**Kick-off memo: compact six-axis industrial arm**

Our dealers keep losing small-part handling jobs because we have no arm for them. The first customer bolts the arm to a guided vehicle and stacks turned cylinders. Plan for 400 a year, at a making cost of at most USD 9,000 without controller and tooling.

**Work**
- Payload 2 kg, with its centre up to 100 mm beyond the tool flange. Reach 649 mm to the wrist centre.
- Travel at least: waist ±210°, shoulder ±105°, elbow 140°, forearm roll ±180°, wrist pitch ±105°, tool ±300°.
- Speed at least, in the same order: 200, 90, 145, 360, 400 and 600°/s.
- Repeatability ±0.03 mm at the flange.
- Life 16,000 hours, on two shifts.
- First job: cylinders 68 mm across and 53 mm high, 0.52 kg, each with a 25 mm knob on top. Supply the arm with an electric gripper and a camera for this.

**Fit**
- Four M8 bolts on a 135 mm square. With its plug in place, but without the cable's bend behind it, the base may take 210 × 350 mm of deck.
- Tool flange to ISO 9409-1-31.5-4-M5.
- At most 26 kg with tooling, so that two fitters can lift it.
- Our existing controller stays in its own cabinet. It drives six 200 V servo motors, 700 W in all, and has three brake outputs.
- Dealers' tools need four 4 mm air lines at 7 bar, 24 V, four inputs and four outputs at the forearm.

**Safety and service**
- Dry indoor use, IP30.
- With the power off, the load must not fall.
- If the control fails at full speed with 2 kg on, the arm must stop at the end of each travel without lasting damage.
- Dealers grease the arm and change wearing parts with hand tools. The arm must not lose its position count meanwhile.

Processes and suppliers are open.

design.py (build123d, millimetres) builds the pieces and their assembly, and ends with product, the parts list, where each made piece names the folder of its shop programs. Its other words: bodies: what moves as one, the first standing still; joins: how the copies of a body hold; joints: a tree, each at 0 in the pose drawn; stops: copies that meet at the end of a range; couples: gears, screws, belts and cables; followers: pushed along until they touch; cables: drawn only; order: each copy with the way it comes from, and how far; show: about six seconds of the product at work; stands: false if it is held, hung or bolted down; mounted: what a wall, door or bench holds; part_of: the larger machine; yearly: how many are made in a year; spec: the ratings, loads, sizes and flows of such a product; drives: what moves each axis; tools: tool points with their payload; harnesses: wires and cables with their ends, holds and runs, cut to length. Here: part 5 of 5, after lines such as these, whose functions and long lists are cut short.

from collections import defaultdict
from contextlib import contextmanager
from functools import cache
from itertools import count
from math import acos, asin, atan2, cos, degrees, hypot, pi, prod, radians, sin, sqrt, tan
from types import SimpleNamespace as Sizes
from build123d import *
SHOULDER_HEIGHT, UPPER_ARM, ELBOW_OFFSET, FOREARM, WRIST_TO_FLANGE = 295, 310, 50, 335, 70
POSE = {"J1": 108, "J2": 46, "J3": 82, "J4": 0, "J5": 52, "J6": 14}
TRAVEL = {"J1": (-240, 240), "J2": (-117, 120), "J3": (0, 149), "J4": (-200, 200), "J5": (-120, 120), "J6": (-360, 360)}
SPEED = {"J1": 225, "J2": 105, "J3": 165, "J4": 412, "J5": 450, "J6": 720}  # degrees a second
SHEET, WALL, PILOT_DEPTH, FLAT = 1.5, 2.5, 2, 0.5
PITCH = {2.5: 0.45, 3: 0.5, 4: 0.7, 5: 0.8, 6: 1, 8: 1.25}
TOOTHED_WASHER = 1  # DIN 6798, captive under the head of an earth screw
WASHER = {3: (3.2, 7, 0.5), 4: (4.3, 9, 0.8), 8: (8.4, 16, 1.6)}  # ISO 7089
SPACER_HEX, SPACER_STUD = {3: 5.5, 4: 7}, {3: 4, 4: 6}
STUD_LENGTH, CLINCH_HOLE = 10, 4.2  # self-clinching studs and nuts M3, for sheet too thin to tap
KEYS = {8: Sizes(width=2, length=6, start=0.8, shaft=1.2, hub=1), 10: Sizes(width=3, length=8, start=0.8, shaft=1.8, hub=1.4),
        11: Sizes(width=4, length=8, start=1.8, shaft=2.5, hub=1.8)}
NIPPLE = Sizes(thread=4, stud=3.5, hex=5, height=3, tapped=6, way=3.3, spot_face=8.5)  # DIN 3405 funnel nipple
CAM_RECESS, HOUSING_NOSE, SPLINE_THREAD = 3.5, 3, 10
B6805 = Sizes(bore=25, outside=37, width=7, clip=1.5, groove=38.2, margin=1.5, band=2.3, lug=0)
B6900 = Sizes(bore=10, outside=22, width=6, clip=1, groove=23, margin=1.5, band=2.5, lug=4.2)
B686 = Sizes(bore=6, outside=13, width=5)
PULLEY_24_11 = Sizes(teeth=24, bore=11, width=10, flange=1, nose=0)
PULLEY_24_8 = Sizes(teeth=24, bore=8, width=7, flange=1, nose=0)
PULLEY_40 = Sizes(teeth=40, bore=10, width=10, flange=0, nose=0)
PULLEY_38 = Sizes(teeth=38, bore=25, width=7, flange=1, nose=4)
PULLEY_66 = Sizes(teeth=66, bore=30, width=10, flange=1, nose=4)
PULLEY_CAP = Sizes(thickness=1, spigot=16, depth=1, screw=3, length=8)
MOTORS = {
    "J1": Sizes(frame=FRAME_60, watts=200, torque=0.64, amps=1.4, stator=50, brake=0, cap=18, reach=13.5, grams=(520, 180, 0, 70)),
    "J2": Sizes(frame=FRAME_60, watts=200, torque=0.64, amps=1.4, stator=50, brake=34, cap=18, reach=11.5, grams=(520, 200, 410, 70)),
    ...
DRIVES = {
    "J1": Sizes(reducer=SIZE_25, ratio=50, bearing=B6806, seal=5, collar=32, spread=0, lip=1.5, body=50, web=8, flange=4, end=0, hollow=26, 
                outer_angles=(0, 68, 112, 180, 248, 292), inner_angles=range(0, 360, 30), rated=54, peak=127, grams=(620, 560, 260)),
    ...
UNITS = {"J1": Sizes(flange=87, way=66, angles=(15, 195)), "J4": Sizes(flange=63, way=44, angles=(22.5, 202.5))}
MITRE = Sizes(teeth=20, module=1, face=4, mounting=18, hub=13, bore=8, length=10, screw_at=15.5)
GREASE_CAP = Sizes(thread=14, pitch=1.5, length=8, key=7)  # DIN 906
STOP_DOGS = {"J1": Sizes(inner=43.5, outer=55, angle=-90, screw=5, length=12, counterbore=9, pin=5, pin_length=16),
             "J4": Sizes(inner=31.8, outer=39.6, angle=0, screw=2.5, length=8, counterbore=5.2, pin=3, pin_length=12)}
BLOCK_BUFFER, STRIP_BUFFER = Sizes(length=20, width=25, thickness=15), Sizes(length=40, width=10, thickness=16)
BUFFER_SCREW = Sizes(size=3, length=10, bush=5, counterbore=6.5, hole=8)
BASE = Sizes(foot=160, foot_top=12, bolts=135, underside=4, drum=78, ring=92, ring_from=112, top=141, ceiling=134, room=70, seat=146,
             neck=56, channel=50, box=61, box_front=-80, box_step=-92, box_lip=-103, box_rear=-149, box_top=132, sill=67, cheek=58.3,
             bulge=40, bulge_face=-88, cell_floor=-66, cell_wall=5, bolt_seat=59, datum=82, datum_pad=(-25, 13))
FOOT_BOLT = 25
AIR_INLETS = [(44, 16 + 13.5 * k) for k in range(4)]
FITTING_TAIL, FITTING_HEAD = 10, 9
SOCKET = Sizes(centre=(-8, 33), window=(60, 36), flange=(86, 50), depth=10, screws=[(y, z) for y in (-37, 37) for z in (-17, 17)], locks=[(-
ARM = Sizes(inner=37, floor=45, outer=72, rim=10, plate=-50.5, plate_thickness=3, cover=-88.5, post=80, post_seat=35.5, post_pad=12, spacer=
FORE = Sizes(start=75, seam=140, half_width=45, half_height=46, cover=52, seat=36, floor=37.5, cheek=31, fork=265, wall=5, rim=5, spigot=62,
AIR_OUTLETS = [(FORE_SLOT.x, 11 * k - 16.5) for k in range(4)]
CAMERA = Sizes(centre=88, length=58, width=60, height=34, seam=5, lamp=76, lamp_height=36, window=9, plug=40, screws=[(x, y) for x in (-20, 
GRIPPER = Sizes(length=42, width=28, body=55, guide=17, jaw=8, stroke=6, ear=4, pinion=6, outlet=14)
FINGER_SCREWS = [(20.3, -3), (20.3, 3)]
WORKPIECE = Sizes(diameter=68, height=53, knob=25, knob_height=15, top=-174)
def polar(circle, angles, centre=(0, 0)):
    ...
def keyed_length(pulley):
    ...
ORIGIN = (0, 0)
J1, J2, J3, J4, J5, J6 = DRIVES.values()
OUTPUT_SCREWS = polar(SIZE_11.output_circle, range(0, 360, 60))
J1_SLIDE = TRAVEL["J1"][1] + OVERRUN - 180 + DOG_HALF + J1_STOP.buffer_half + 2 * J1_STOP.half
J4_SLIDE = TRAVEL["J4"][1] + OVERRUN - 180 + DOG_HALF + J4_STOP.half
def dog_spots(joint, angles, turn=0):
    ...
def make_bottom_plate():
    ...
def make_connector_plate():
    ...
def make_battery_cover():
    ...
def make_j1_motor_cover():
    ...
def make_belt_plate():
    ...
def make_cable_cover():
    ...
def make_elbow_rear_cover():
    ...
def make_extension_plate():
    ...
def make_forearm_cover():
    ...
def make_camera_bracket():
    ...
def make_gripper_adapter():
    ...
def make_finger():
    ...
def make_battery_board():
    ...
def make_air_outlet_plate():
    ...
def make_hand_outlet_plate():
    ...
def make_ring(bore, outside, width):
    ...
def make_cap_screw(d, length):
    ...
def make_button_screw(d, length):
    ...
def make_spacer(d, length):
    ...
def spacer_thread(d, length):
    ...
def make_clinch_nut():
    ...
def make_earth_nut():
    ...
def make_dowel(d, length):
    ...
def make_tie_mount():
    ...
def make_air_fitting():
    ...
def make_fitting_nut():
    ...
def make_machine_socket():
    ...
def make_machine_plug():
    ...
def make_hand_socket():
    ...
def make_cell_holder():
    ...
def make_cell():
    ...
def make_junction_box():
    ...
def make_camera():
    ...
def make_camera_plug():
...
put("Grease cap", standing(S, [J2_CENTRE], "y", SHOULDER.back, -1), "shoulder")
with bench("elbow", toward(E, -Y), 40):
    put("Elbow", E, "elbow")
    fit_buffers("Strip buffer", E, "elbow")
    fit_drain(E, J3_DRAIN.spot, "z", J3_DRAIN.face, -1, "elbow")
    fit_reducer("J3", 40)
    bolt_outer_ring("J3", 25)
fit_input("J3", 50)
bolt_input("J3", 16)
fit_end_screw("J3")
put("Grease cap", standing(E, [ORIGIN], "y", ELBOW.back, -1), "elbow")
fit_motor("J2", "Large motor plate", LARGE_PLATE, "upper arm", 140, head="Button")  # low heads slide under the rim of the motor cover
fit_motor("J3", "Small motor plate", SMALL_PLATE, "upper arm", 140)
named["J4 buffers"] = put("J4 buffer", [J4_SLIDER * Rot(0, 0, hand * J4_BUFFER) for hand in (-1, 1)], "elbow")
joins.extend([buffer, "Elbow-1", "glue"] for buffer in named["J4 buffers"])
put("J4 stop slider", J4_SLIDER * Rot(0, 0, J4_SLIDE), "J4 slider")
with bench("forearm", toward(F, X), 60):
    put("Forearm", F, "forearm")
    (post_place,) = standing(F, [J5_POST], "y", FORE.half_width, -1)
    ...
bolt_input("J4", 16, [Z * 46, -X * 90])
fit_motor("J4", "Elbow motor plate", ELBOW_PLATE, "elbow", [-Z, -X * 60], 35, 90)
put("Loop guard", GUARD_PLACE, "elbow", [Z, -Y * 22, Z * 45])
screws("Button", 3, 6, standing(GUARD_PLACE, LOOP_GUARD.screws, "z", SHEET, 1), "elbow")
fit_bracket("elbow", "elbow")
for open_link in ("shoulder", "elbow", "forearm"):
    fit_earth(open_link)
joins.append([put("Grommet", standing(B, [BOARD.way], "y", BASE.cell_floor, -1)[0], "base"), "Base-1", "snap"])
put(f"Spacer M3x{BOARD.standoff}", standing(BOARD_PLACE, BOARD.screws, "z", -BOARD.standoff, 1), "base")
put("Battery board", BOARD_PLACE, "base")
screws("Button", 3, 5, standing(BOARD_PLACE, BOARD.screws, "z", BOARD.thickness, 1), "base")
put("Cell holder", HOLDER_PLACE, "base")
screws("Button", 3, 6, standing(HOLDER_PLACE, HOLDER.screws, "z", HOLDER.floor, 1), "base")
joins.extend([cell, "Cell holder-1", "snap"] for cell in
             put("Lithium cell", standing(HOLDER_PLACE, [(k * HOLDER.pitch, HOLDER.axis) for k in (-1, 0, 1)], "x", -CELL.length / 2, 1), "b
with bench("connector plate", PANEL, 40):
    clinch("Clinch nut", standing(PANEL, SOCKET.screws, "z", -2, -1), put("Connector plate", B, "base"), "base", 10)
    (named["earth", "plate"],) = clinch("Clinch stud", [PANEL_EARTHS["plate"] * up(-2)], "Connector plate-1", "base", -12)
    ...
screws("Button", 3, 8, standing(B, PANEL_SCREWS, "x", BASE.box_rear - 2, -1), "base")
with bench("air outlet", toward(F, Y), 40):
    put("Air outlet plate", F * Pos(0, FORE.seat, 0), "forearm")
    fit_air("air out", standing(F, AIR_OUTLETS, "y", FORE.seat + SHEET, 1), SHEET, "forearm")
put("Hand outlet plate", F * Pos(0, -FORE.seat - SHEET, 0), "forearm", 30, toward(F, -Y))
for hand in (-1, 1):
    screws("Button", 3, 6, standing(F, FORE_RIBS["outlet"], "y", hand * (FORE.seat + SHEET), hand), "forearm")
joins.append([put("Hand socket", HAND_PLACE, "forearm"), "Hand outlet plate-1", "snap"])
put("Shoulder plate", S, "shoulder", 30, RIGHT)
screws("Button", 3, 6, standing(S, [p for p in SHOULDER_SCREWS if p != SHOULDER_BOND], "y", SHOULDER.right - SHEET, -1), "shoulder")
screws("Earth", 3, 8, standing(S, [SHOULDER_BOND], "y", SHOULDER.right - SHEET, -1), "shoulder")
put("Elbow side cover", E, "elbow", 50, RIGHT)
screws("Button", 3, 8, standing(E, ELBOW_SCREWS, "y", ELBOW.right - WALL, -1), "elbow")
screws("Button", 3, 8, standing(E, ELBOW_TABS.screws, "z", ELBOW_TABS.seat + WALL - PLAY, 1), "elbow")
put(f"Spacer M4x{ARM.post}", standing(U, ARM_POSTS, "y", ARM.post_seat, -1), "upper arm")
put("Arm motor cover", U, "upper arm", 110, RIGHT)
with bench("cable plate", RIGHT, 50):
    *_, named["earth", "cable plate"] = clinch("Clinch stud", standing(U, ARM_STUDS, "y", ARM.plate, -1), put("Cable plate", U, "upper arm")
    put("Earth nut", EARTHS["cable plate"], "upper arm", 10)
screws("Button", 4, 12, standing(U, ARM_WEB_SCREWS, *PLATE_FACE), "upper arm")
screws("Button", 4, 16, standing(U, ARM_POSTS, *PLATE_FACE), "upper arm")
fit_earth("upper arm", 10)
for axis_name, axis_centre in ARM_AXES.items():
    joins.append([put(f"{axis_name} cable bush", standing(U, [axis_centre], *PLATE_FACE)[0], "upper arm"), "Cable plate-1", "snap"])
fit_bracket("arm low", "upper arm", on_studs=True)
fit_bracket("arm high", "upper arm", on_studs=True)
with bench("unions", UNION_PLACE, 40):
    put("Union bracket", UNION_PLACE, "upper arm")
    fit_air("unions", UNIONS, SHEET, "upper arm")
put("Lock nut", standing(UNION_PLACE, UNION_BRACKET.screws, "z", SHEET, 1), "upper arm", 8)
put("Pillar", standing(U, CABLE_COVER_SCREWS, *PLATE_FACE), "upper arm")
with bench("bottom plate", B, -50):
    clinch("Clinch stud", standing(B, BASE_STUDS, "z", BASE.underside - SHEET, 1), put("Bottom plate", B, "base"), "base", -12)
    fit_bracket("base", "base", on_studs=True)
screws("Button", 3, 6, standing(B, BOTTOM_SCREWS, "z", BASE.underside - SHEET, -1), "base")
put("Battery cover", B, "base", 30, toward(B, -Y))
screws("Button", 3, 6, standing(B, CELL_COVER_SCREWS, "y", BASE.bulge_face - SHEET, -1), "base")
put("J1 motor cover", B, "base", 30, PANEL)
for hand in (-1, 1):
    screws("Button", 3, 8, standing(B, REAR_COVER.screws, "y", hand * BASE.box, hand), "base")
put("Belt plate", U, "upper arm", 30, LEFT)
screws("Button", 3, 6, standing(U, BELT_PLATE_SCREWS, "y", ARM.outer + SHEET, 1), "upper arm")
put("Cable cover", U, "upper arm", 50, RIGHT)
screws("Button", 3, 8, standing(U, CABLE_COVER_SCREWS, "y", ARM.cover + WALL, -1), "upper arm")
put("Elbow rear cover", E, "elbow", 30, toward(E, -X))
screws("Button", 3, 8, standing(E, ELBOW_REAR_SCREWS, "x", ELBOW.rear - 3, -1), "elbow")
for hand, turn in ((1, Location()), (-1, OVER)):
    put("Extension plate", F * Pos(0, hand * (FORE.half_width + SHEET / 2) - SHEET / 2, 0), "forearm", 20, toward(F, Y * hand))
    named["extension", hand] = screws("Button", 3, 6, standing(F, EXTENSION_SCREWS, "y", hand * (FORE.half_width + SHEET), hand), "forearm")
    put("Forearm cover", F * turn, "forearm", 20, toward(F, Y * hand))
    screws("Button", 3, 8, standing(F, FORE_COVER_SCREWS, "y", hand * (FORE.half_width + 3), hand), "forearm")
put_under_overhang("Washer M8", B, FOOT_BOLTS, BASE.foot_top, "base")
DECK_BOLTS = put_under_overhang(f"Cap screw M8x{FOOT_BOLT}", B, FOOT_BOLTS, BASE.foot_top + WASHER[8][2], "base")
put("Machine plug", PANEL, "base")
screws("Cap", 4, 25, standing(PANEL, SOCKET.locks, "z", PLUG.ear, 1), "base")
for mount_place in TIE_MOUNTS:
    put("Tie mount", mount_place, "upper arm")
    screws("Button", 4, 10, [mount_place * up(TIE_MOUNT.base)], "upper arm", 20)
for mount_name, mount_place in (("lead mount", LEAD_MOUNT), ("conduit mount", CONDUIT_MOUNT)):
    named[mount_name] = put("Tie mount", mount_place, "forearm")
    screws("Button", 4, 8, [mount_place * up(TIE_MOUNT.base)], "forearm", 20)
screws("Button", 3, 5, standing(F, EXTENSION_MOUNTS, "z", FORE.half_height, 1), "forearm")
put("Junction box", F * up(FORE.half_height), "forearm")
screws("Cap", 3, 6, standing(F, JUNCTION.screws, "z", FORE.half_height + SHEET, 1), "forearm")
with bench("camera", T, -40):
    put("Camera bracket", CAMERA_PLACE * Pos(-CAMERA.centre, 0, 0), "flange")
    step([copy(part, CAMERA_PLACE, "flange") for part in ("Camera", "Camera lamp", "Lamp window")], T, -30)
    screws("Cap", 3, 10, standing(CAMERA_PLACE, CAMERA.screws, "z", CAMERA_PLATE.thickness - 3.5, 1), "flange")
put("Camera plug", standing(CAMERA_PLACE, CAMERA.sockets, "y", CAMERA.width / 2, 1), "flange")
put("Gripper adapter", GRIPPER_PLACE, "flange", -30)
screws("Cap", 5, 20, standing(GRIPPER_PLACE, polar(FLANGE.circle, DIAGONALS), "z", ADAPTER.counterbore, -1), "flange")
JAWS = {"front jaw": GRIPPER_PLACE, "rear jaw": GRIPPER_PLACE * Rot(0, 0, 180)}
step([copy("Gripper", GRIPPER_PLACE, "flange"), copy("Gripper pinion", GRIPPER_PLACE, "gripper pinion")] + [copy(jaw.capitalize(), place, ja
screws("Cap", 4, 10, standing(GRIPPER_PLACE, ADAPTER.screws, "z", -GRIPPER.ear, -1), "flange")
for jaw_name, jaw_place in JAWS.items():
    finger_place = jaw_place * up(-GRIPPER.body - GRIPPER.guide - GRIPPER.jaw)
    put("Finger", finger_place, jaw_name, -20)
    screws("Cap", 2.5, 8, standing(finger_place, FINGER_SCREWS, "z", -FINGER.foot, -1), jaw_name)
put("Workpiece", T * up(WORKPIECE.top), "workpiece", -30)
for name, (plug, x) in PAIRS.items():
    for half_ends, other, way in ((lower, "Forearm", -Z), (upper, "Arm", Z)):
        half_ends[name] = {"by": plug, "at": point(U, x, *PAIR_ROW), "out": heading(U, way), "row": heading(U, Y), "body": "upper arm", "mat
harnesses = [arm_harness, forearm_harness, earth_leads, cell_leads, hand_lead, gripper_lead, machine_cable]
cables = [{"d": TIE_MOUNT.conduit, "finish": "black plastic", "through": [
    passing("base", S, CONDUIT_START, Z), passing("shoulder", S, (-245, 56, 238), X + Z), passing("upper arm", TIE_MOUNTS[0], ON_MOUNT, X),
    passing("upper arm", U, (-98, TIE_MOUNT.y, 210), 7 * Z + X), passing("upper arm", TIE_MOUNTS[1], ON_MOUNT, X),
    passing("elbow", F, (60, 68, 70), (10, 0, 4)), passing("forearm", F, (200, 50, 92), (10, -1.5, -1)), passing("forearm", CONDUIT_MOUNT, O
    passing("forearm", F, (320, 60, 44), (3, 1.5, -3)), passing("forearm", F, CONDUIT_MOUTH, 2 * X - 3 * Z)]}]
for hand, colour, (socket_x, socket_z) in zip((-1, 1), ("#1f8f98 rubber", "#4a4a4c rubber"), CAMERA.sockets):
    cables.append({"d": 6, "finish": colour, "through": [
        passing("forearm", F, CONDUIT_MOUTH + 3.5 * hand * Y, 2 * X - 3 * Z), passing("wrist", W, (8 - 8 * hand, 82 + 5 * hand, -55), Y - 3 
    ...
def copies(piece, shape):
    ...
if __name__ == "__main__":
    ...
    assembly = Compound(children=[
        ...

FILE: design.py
        *copies("Spacer M3x5", make_spacer(3, 5)),  # Spacer M3x5
        *copies("Battery board", make_battery_board()),  # Battery board
        *copies("Button screw M3x5", make_button_screw(3, 5)),  # Button screw M3x5
        *copies("Cell holder", make_cell_holder()),  # Cell holder
        *copies("Lithium cell", make_cell()),  # Lithium cell
        *copies("Connector plate", make_connector_plate()),  # Connector plate
        *copies("Clinch nut", make_clinch_nut()),  # Clinch nut
        *copies("Earth nut", make_earth_nut()),  # Earth nut
        *copies("Machine socket", make_machine_socket()),  # Machine socket
        *copies("Air fitting", make_air_fitting()),  # Air fitting
        *copies("Fitting nut", make_fitting_nut()),  # Fitting nut
        *copies("Air outlet plate", make_air_outlet_plate()),  # Air outlet plate
        *copies("Hand outlet plate", make_hand_outlet_plate()),  # Hand outlet plate
        *copies("Hand socket", make_hand_socket()),  # Hand socket
        *copies("Bottom plate", make_bottom_plate()),  # Bottom plate
        *copies("Battery cover", make_battery_cover()),  # Battery cover
        *copies("J1 motor cover", make_j1_motor_cover()),  # J1 motor cover
        *copies("Belt plate", make_belt_plate()),  # Belt plate
        *copies("Cable cover", make_cable_cover()),  # Cable cover
        *copies("Elbow rear cover", make_elbow_rear_cover()),  # Elbow rear cover
        *copies("Extension plate", make_extension_plate()),  # Extension plate
        *copies("Forearm cover", make_forearm_cover()),  # Forearm cover
        *copies("Washer M8", make_ring(*WASHER[8])),  # Washer M8
        *copies("Cap screw M8x25", make_cap_screw(8, 25)),  # Cap screw M8x25
        *copies("Machine plug", make_machine_plug()),  # Machine plug
        *copies("Cap screw M4x25", make_cap_screw(4, 25)),  # Cap screw M4x25
        *copies("Tie mount", make_tie_mount()),  # Tie mount
        *copies("Button screw M4x8", make_button_screw(4, 8)),  # Button screw M4x8
        *copies("Junction box", make_junction_box()),  # Junction box
        *copies("Dowel 5x24", make_dowel(5, 24)),  # Dowel 5x24
        *copies("Camera bracket", make_camera_bracket()),  # Camera bracket
        *copies("Camera", make_camera()),  # Camera
        *copies("Camera lamp", make_lamp()),  # Camera lamp
        *copies("Lamp window", make_lamp_window()),  # Lamp window
        *copies("Camera plug", make_camera_plug()),  # Camera plug
        *copies("Gripper adapter", make_gripper_adapter()),  # Gripper adapter
        *copies("Gripper", make_gripper()),  # Gripper
        *copies("Gripper pinion", make_gripper_pinion()),  # Gripper pinion
        *copies("Front jaw", make_jaw()),  # Front jaw
        *copies("Rear jaw", make_jaw()),  # Rear jaw
        *copies("Finger", make_finger()),  # Finger
        *copies("Workpiece", make_workpiece()),  # Workpiece
    ])

# ================================================================ product
WHITE, WHITE_PLASTIC = "#e6e6e8 paint", "#e6e6e8 plastic"
MADE = {
    ("aluminium A356", WHITE): ["Base", "Reducer hood", "Shoulder", "Upper arm", "Elbow", "Forearm"],  # treated to T6 at the foundry, which no step names
    ("aluminium 6061-T6", WHITE): ["Forearm extension", "Wrist housing", "Origin block"],
    ("steel DC01", WHITE): ["Cable plate", "Belt plate", "Shoulder plate", "Extension plate", "Battery cover"],
    ("steel DC01", "#3a3b44 paint"): ["Connector plate"],
    ("steel DC01", "zinc steel"): ["Bottom plate", "Large motor plate", "Small motor plate", "Air outlet plate", "Hand outlet plate",
                                   "Harness bracket", "Union bracket", "Loop guard", "Bearing retainer"],
    ("PC-ABS V0", WHITE_PLASTIC): ["Cable cover", "Arm motor cover", "Elbow side cover", "Elbow rear cover", "Forearm cover"],
    ("PC-ABS V0", "#3a3b44 plastic"): ["J1 motor cover"],
    ("acetal (POM)", "white plastic"): ["J2 cable bush", "J3 cable bush"],
    ("aluminium 6061-T6", "aluminium"): [*(f"{joint} input housing" for joint in DRIVES), "Trunnion", "Elbow motor plate", "Camera bracket", "Gripper adapter", "Finger"],
    ("aluminium 6061-T6", "dark grey anodised aluminium"): [*map(pulley_name, (PULLEY_24_8, PULLEY_24_11, PULLEY_38, PULLEY_40, PULLEY_66))],
    ("aluminium 6061-T6", "dark grey ptfe"): ["J1 guard tube", "J4 guard tube"],
    ("free-cutting steel 11SMnPb30", "zinc steel"): ["Pulley cap"],
    ("steel C45", "blackened steel"): ["Arm input shaft", "J5 input shaft", "J6 input shaft", "Cross shaft", "J1 stop slider", "J4 stop slider",
                                       "J1 stop dog", "J4 stop dog", "J5 stop post"],
    ("steel C45", "nickel"): ["Tool flange"],
    ("FR4", "green plastic"): ["Battery board"],
}
pieces = {name: {"folder": name.lower().replace(" ", "_"), "material": material, "finish": finish} for (material, finish), names in MADE.items() for name in names}


def bought(name, what, finish, grams, material="steel", **more):
    pieces[name] = {"bought": what, "finish": finish, "grams": grams, "material": material, **more}


def threads(spots, d, start, end, male=False, pitch=None):
    return [{"male": male, "d": d, "pitch": pitch or PITCH[d], "from": [*spot, start], "to": [*spot, end]} for spot in spots]


def hinge(name, on, moves, place, way, **more):
    return {"name": name, "type": "hinge", "on": on, "moves": moves, "at": point(place, 0, 0, 0), "axis": heading(place, way), **more}


STANDARDS = {"Cap screw": "ISO4762", "Button screw": "ISO7380", "Countersunk screw": "ISO10642", "Set screw": "ISO4026", "Hex nut": "ISO4032",
             "Washer": "ISO7089", "Dowel": "ISO2338", "O-ring": "ORING"}
for name in places:
    kind, _, size = name.rpartition(" ")
    if standard := STANDARDS.get(kind):
        pieces[name] = {"bought": f"{standard} {size}"} | ({"finish": "nickel"} if kind in ("Cap screw", "Button screw", "Hex nut") else {})
    elif kind == "Earth screw":
        thread, length = map(int, size[1:].split("x"))
        bought(name, f"earthing screw {size} with captive toothed washer", "nickel", thread / 3, threads=threads([ORIGIN], thread, 0, TOOTHED_WASHER - length, True))
    elif kind == "Key":
        bought(name, f"parallel key DIN 6885 A {size}", "steel", round(0.007 * prod(map(int, size.split("x"))), 1))
    elif kind == "Shim ring":
        bought(name, f"ground spacer for a bearing's inner ring, bore and width {size}", "steel", round(0.027 * prod(map(float, size.split("x"))), 1))
    elif kind == "Spacer":
        thread, length = map(int, size[1:].split("x"))
        bought(name, f"steel hexagon spacer {size}, male and female", "nickel", round(0.006 * SPACER_HEX[thread] ** 2 * length, 1),
               threads=threads([ORIGIN], thread, 0, -SPACER_STUD[thread], True) + threads([ORIGIN], thread, length, length - spacer_thread(thread, length)))
pieces[f"Cap screw M8x{FOOT_BOLT}"]["hosted"] = True
pieces |= {"Clinch stud": {"bought": f"STUD M3x{STUD_LENGTH}"}, "Clinch nut": {"bought": "CLINCH M3"}, "Lock nut": {"bought": "ISO10511 M3"}}
bought("Pillar", f"steel hexagon pillar M3 x {ARM.spacer}, tapped through", "nickel", 4.8, threads=threads([ORIGIN], 3, 0, ARM.spacer))
for (size, b), grams in zip(BEARINGS.items(), (26, 22, 9.5, 7.2, 2.7)):
    for ring, share in (("inner", 0.4), ("outer", 0.6)):
        bought(f"Bearing {size} {ring} ring", f"BEARING {size}" if b in (B6805, B6900) else f"sealed ball bearing {size}, {b.bore} x {b.outside} x {b.width}", "steel", round(grams * share, 1))
    if b is not B686:
        bought(clip_name(b), f"{'DIN 472 circlip' if b.lug else 'snap ring clip for bores, type SB,'} {b.outside} x {b.clip}", "blackened steel", round(grams / 8, 1), "spring steel", flexible=True)

joints, couples, drives = [], [], []
AXES = {"J1": (S, Z), "J2": (U, Y), "J3": (E, Y), "J4": (F, X), "J5": (W, Y), "J6": (T, -Z)}
for k, (joint, drive) in enumerate(DRIVES.items()):
    motor, mount, reducer = MOTORS[joint], MOUNTS[joint], drive.reducer
    unit = f"strain wave reducer size {reducer.size}, {drive.ratio}:1, with crossed-roller output bearing" + ", hollow shaft" * bool(drive.hollow)
    tapped = threads(OUTPUT_SCREWS * (drive is J6), 3, -reducer.length, 4.5 - reducer.length)
    if dog := STOP_DOGS.get(joint):
        tapped = threads(dog_spots(joint, [0], dog.angle), dog.screw, reducer.ring - reducer.length, reducer.ring - reducer.length - SPLINE_THREAD)
    bought(f"{joint} flexspline", unit, WHITE if drive is J5 else "steel", drive.grams[0], threads=tapped)
    bought(f"{joint} circular spline", unit, "steel" if drive is J6 else "blackened steel", drive.grams[1],
           threads=threads(polar(reducer.inner_circle, [-a for a in drive.inner_angles]), reducer.screw, 0, -SPLINE_THREAD) +
           threads(polar(reducer.inner_circle, UNITS[joint].angles if drive.hollow else ()), 3, 0, -SPLINE_THREAD))
    bought(f"{joint} wave generator", unit, "steel", drive.grams[2])
    shaft_end = keyed_length(drive.pinion) + motor.reach
    servo = (f"AC servo motor 200 V {motor.watts} W, {motor.torque} N m, 6000 rpm, {motor.frame.square} flange, absolute encoder with 30 min hold-up" + ", 24 V spring brake" * bool(motor.brake) +
             f"; short shaft to order: {motor.frame.shaft} h6 to {shaft_end:.1f} from the flange, shoulder {motor.frame.journal} at {motor.reach:g},"
             f" open keyway {KEYS[motor.frame.shaft].width}, end tapped M{PULLEY_CAP.screw}")
    for part, finish, grams in zip(("motor stator", "motor rotor", "brake", "encoder"), ("black paint", "steel", "dark grey paint", "black plastic"), motor.grams):
        if grams:
            bought(f"{joint} {part}", servo, finish, grams)
    pieces[f"{joint} motor rotor"]["threads"] = threads([ORIGIN], PULLEY_CAP.screw, shaft_end, shaft_end - PULLEY_CAP.length)
    bought(f"{joint} belt", f"toothed belt {drive.belt}-3M-{drive.pinion.width - 1}, glass cord", "black rubber", round(drive.belt * drive.pinion.width / 450), "rubber CR")
    bought(seal_name(drive), f"radial shaft seal {drive.collar} x {drive.bearing.outside} x {drive.seal}, NBR, low-friction lip for grease, type G", "black rubber", round(drive.collar / 6), "rubber NBR")

    link_frame, way = AXES[joint]
    along = {"axis": heading(link_frame, way)}
    joints.append(hinge(joint, LINKS[k], LINKS[k + 1], link_frame, way, range=[limit - POSE[joint] for limit in TRAVEL[joint]]))
    joints.append(hinge(f"{joint} input", mount.link, f"{joint} input", mount.drive, Z) | along)
    couples.append({"follows": f"{joint} input", "drive": joint, "ratio": drive.ratio if drive is J2 else -drive.ratio, "between": [f"{joint} wave generator-1", f"{joint} flexspline-1"], "unit": True})
    if drive is J6:
        joints.append(hinge("J6 cross shaft", "wrist", "J6 cross shaft", CROSS, Z))
        joints.append(hinge("J6 rotor", "forearm", "J6 rotor", mount.plate, Z))
        couples.append({"follows": "J6 cross shaft", "drive": "J6 input", "ratio": -1, "between": [named["cross gear"], named["J6 gear"]]})
    else:
        joints.append(hinge(f"{joint} rotor", mount.link, f"{joint} rotor", mount.plate, Z) | along)
    couples.append({"follows": f"{joint} rotor", "drive": "J6 cross shaft" if drive is J6 else f"{joint} input", "between": [named[joint, "pinion"], named[joint, "pulley"]], "belt": f"{joint} belt-1"})
    drives.append({"joint": joint, "by": [f"{joint} motor stator-1", f"{joint} motor rotor-1"], "rated": drive.rated, "peak": drive.peak, "speed": SPEED[joint], "brake": bool(motor.brake)})
drives[-1]["with"] = "J5"  # J5 also turns the J6 rotor, degree for degree; its couple leaves that share out
next(j for j in joints if j["name"] == "J5")["after"] = {"J6": -90 - POSE["J6"]}  # the camera turns aside before the wrist folds back

# A slider lies still in its track, J4's on its lower buffer, until the dog pushes it.
followers, stops = [], []

for joint, track, slide, buffers in (("J1", J1_SLIDER, [-J1_SLIDE, J1_SLIDE], ["Base-1"] * 2), ("J4", J4_SLIDER, [-2 * J4_SLIDE, 0], named["J4 buffers"])):
    shoes = [name for name in bodies[f"{joint} slider"] if "slider" in name]
    joints.append(hinge(f"{joint} slider", MOUNTS[joint].link, f"{joint} slider", track, Z, range=slide))
    followers.append({"joint": f"{joint} slider", "between": [shoes[0], f"{joint} stop dog-1"], "pushed": True})
    stops += [{"joint": f"{joint} slider", "at": at, "between": [shoe, buffer]} for at, shoe, buffer in zip(slide, (shoes[0], shoes[-1]), buffers)]

HAND = "parallel gripper with servo motor 24 V 12 W, self-locking worm gear, rack and pinion, 6 mm a jaw, 140 N"
bought("Gripper", HAND, "aluminium", 280, "aluminium")
bought("Gripper pinion", HAND, "steel", 12)
JAW_FACE = -GRIPPER.body - GRIPPER.guide - GRIPPER.jaw
for jaw in JAWS:
    bought(jaw.capitalize(), HAND, "steel", 20, threads=threads(FINGER_SCREWS, 2.5, JAW_FACE, JAW_FACE + 6))
joints += [{"name": jaw, "type": "slide", "on": "flange", "moves": jaw, "at": point(place, 0, 0, -GRIPPER.body - GRIPPER.guide), "axis": heading(place, X),
            "range": [-GRIPPER.stroke / 2, GRIPPER.stroke / 2]} for jaw, place in JAWS.items()]
joints.append(hinge("gripper pinion", "flange", "gripper pinion", GRIPPER_PLACE, Z))
RACK = radians(GRIPPER.pinion / 2)
couples.append({"follows": "gripper pinion", "drive": "front jaw", "ratio": 1 / RACK, "between": ["Gripper pinion-1", "Front jaw-1"], "unit": True})
couples.append({"follows": "rear jaw", "drive": "gripper pinion", "ratio": RACK, "between": ["Rear jaw-1", "Gripper pinion-1"], "unit": True})
drives.append({"joint": "front jaw", "by": ["Gripper-1", "Gripper pinion-1"], "rated": 140, "peak": 140, "speed": 30})
bought("Workpiece", "turned stacking cylinder 68 x 53", "aluminium", 520, "aluminium", prop=True)
# The vees grip the workpiece at half stroke; without it the jaws close further.
joints.append({"name": "workpiece", "type": "slide", "on": "front jaw", "moves": "workpiece", "at": point(T, 0, 0, WORKPIECE.top), "axis": heading(T, -Z), "range": [0, 30],
               "comes_out": True, "after": {"front jaw": GRIPPER.stroke / 2}, "holds_by": ["Finger-1", "Workpiece-1"]})
next(j for j in joints if j["name"] == "front jaw")["after"] = {"workpiece": 30}

VISION = "smart camera 24 V with ring lamp"
bought("Camera", VISION, "#e6c81e paint", 200, "aluminium", threads=threads(CAMERA.screws, 3, 0, -7) +
       [{"male": True, "d": 12, "pitch": 1, "from": [x, CAMERA.width / 2, z], "to": [x, CAMERA.width / 2 + 8, z]} for x, z in CAMERA.sockets])
bought("Camera plug", "moulded M12 cable end", "black plastic", 12, "TPU", threads=threads([ORIGIN], 12, 0, 8, False, 1))
bought("Camera lamp", VISION, "black plastic", 110, "PC")
bought("Lamp window", VISION, "clear", 25, "PC")
bought("Junction box", "junction box 62 x 60 x 41 with terminal strip and two M12 glands", "#8d8f94 paint", 110, "aluminium")
bought("Machine socket", "rectangular panel socket with modular inserts, 250 V 5 A, and a leading earth contact on its shell", "#a9a9a6 paint", 130, "aluminium",
       threads=threads(SOCKET.locks, 4, 10, 1) + threads([SOCKET.earth], 4, -SOCKET.depth, 7 - SOCKET.depth))
bought("Machine plug", "rectangular hood of the machine cable, with modular inserts and gland", "#a9a9a6 paint", 190, "aluminium")
bought("Hand socket", "snap-in panel socket, 12 poles", "black plastic", 4, "PA6")
bought("Air fitting", "push-in bulkhead union for 4 mm tube, M8 x 0.75", "nickel", 5, "brass", threads=threads([ORIGIN], 8, 0, -FITTING_TAIL, True, 0.75))
bought("Fitting nut", "bulkhead nut M8 x 0.75", "nickel", 1, "brass", threads=threads([ORIGIN], 8, 0, 2.5, False, 0.75))
bought("Cell holder", "holder for three AA cells, with a plus lead for each and a common minus", "black plastic", 14, "PP")
bought("Lithium cell", "lithium cell ER6, size AA, 3.6 V 2 Ah", "#6a3fa0 plastic", 17)
for name, b, grams in (("Block buffer", BLOCK_BUFFER, 9.5), ("Strip buffer", STRIP_BUFFER, 7.5)):
    bought(name, f"urethane buffer {b.length} x {b.width} x {b.thickness}, 95 Shore A, counterbored, with a bonded steel bush for M{BUFFER_SCREW.size}", "#5a5650 rubber", grams, "TPU")
bought("Grommet", "open grommet, bore 15, for a hole of 18 in a wall of 5", "black rubber", 1, "rubber EPDM")
bought("Tie mount", "screw-on cable tie mount 16 x 12 for M4", "black plastic", 1, "PA6")
bought("Grease cap", "taper screw plug DIN 906, M14 x 1.5, with thread sealant", "zinc steel", 7, threads=threads([ORIGIN], GREASE_CAP.thread, 0, -GREASE_CAP.length, True, GREASE_CAP.pitch))
bought("Drain plug", "sealing screw M4x4 with an O-ring under its head", "nickel", 0.9, threads=threads([ORIGIN], NIPPLE.thread, 0, -NIPPLE.thread, True))
bought("Large washer M4", "large washer ISO 7093, M4", "zinc steel", 0.8)
bought("J1 buffer", "urethane round stock 15, 59 long, 95 Shore A", "#5a5650 rubber", 12, "TPU")
bought("J4 buffer", "urethane strip 7 x 5, 27 long, 55 Shore D", "#5a5650 rubber", 1.1, "TPU")
bought("J5 buffer", "urethane ring 10 x 28 x 10, 95 Shore A", "#5a5650 rubber", 6, "TPU")
bought("Grease nipple", "funnel grease nipple DIN 3405, M4", "nickel", 0.7, threads=threads([ORIGIN], NIPPLE.thread, 0, -NIPPLE.stud, True))
bought("Earth nut", "nut M3 with captive toothed washer", "nickel", 0.5, threads=threads([ORIGIN], 3, 0, 2.4 + TOOTHED_WASHER))
bought("Mitre gear", "hardened mitre gear, module 1, 20 teeth, bore 8", "blackened steel", 11,
       threads=[{"male": False, "d": 3, "pitch": PITCH[3], "from": [MITRE.hub / 2, 0, MITRE.screw_at], "to": [MITRE.bore / 2 - FLAT, 0, MITRE.screw_at]}])


def reach(waist, out, rise):
    """Joint moves that carry the wrist's centre out and up from where it stands, with the flange still facing down."""
    x, z = W.position.X + out, W.position.Z + rise - U.position.Z
    fore, span = hypot(FOREARM, ELBOW_OFFSET), hypot(x, z)
    shoulder = degrees(atan2(x, z) - acos((UPPER_ARM ** 2 + span ** 2 - fore ** 2) / (2 * UPPER_ARM * span))) - POSE["J2"]
    elbow = degrees(acos((span ** 2 - UPPER_ARM ** 2 - fore ** 2) / (2 * UPPER_ARM * fore)) + atan2(ELBOW_OFFSET, FOREARM)) - POSE["J3"]
    return {"J1": waist, "J2": round(shoulder, 1), "J3": round(elbow, 1), "J4": 0, "J5": round(-shoulder - elbow, 1)}


DROP = W.position.Z - DECK + WORKPIECE.top - WORKPIECE.knob_height - WORKPIECE.height - 1

product = {
    "name": "Six-axis industrial robot arm, 2 kg, 649 mm reach",
    "yearly": 400,
    "pieces": pieces,
    "bodies": dict(bodies),
    "joins": joins,
    "joints": joints,
    "stops": stops,
    "couples": couples,
    "followers": followers,
    "drives": drives,
    "tools": [{"on": "Tool flange-1", "at": point(T, 0, 0, -WRIST_TO_FLANGE), "payload_kg": 2}],
    "harnesses": harnesses,
    "cables": cables,
    "order": benches[0],
    "show": [
        {"move": reach(0, -60, 150), "seconds": 0.7},
        {"move": {**reach(-45, -190, 300), "J4": 70, "J5": 10, "J6": 60}, "seconds": 1.1},
        {"move": {**reach(-90, -150, 40), "J6": 30}, "seconds": 1.1},
        {"move": reach(-90, -150, -DROP), "seconds": 0.6},
        {"move": {"front jaw": GRIPPER.stroke / 2}, "seconds": 0.4},
        {"move": {"front jaw": 0}, "seconds": 0.4},
        {"move": reach(-90, -150, 80), "seconds": 0.6},
        {"move": {**reach(0, 0, 60), "J6": 0}, "seconds": 1.1},
        {"move": reach(0, 0, 0), "seconds": 0.5},
    ],
    "stands": False,
    "mounted": ["Base-1", *DECK_BOLTS],
    "part_of": "guided vehicle",
    # 21 kg for the arm, and an estimated 1.9 kg for gripper, workpiece, camera, bracket, junction box and plug.
    "spec": {"grams": 22900, "volts": 200, "watts": 700, "ip": 30, "mates": [["Tool flange-1", "PCD 31.5"], ["Base-1", "holes 135"]],
             "flows": [{"of": "air", "bar": 7, "in": point(B, BASE.box_rear - 9, *inlet), "out": point(F, x, FORE.seat + 8, z), "bore": 2} for inlet, (x, z) in zip(AIR_INLETS, AIR_OUTLETS)]},
}
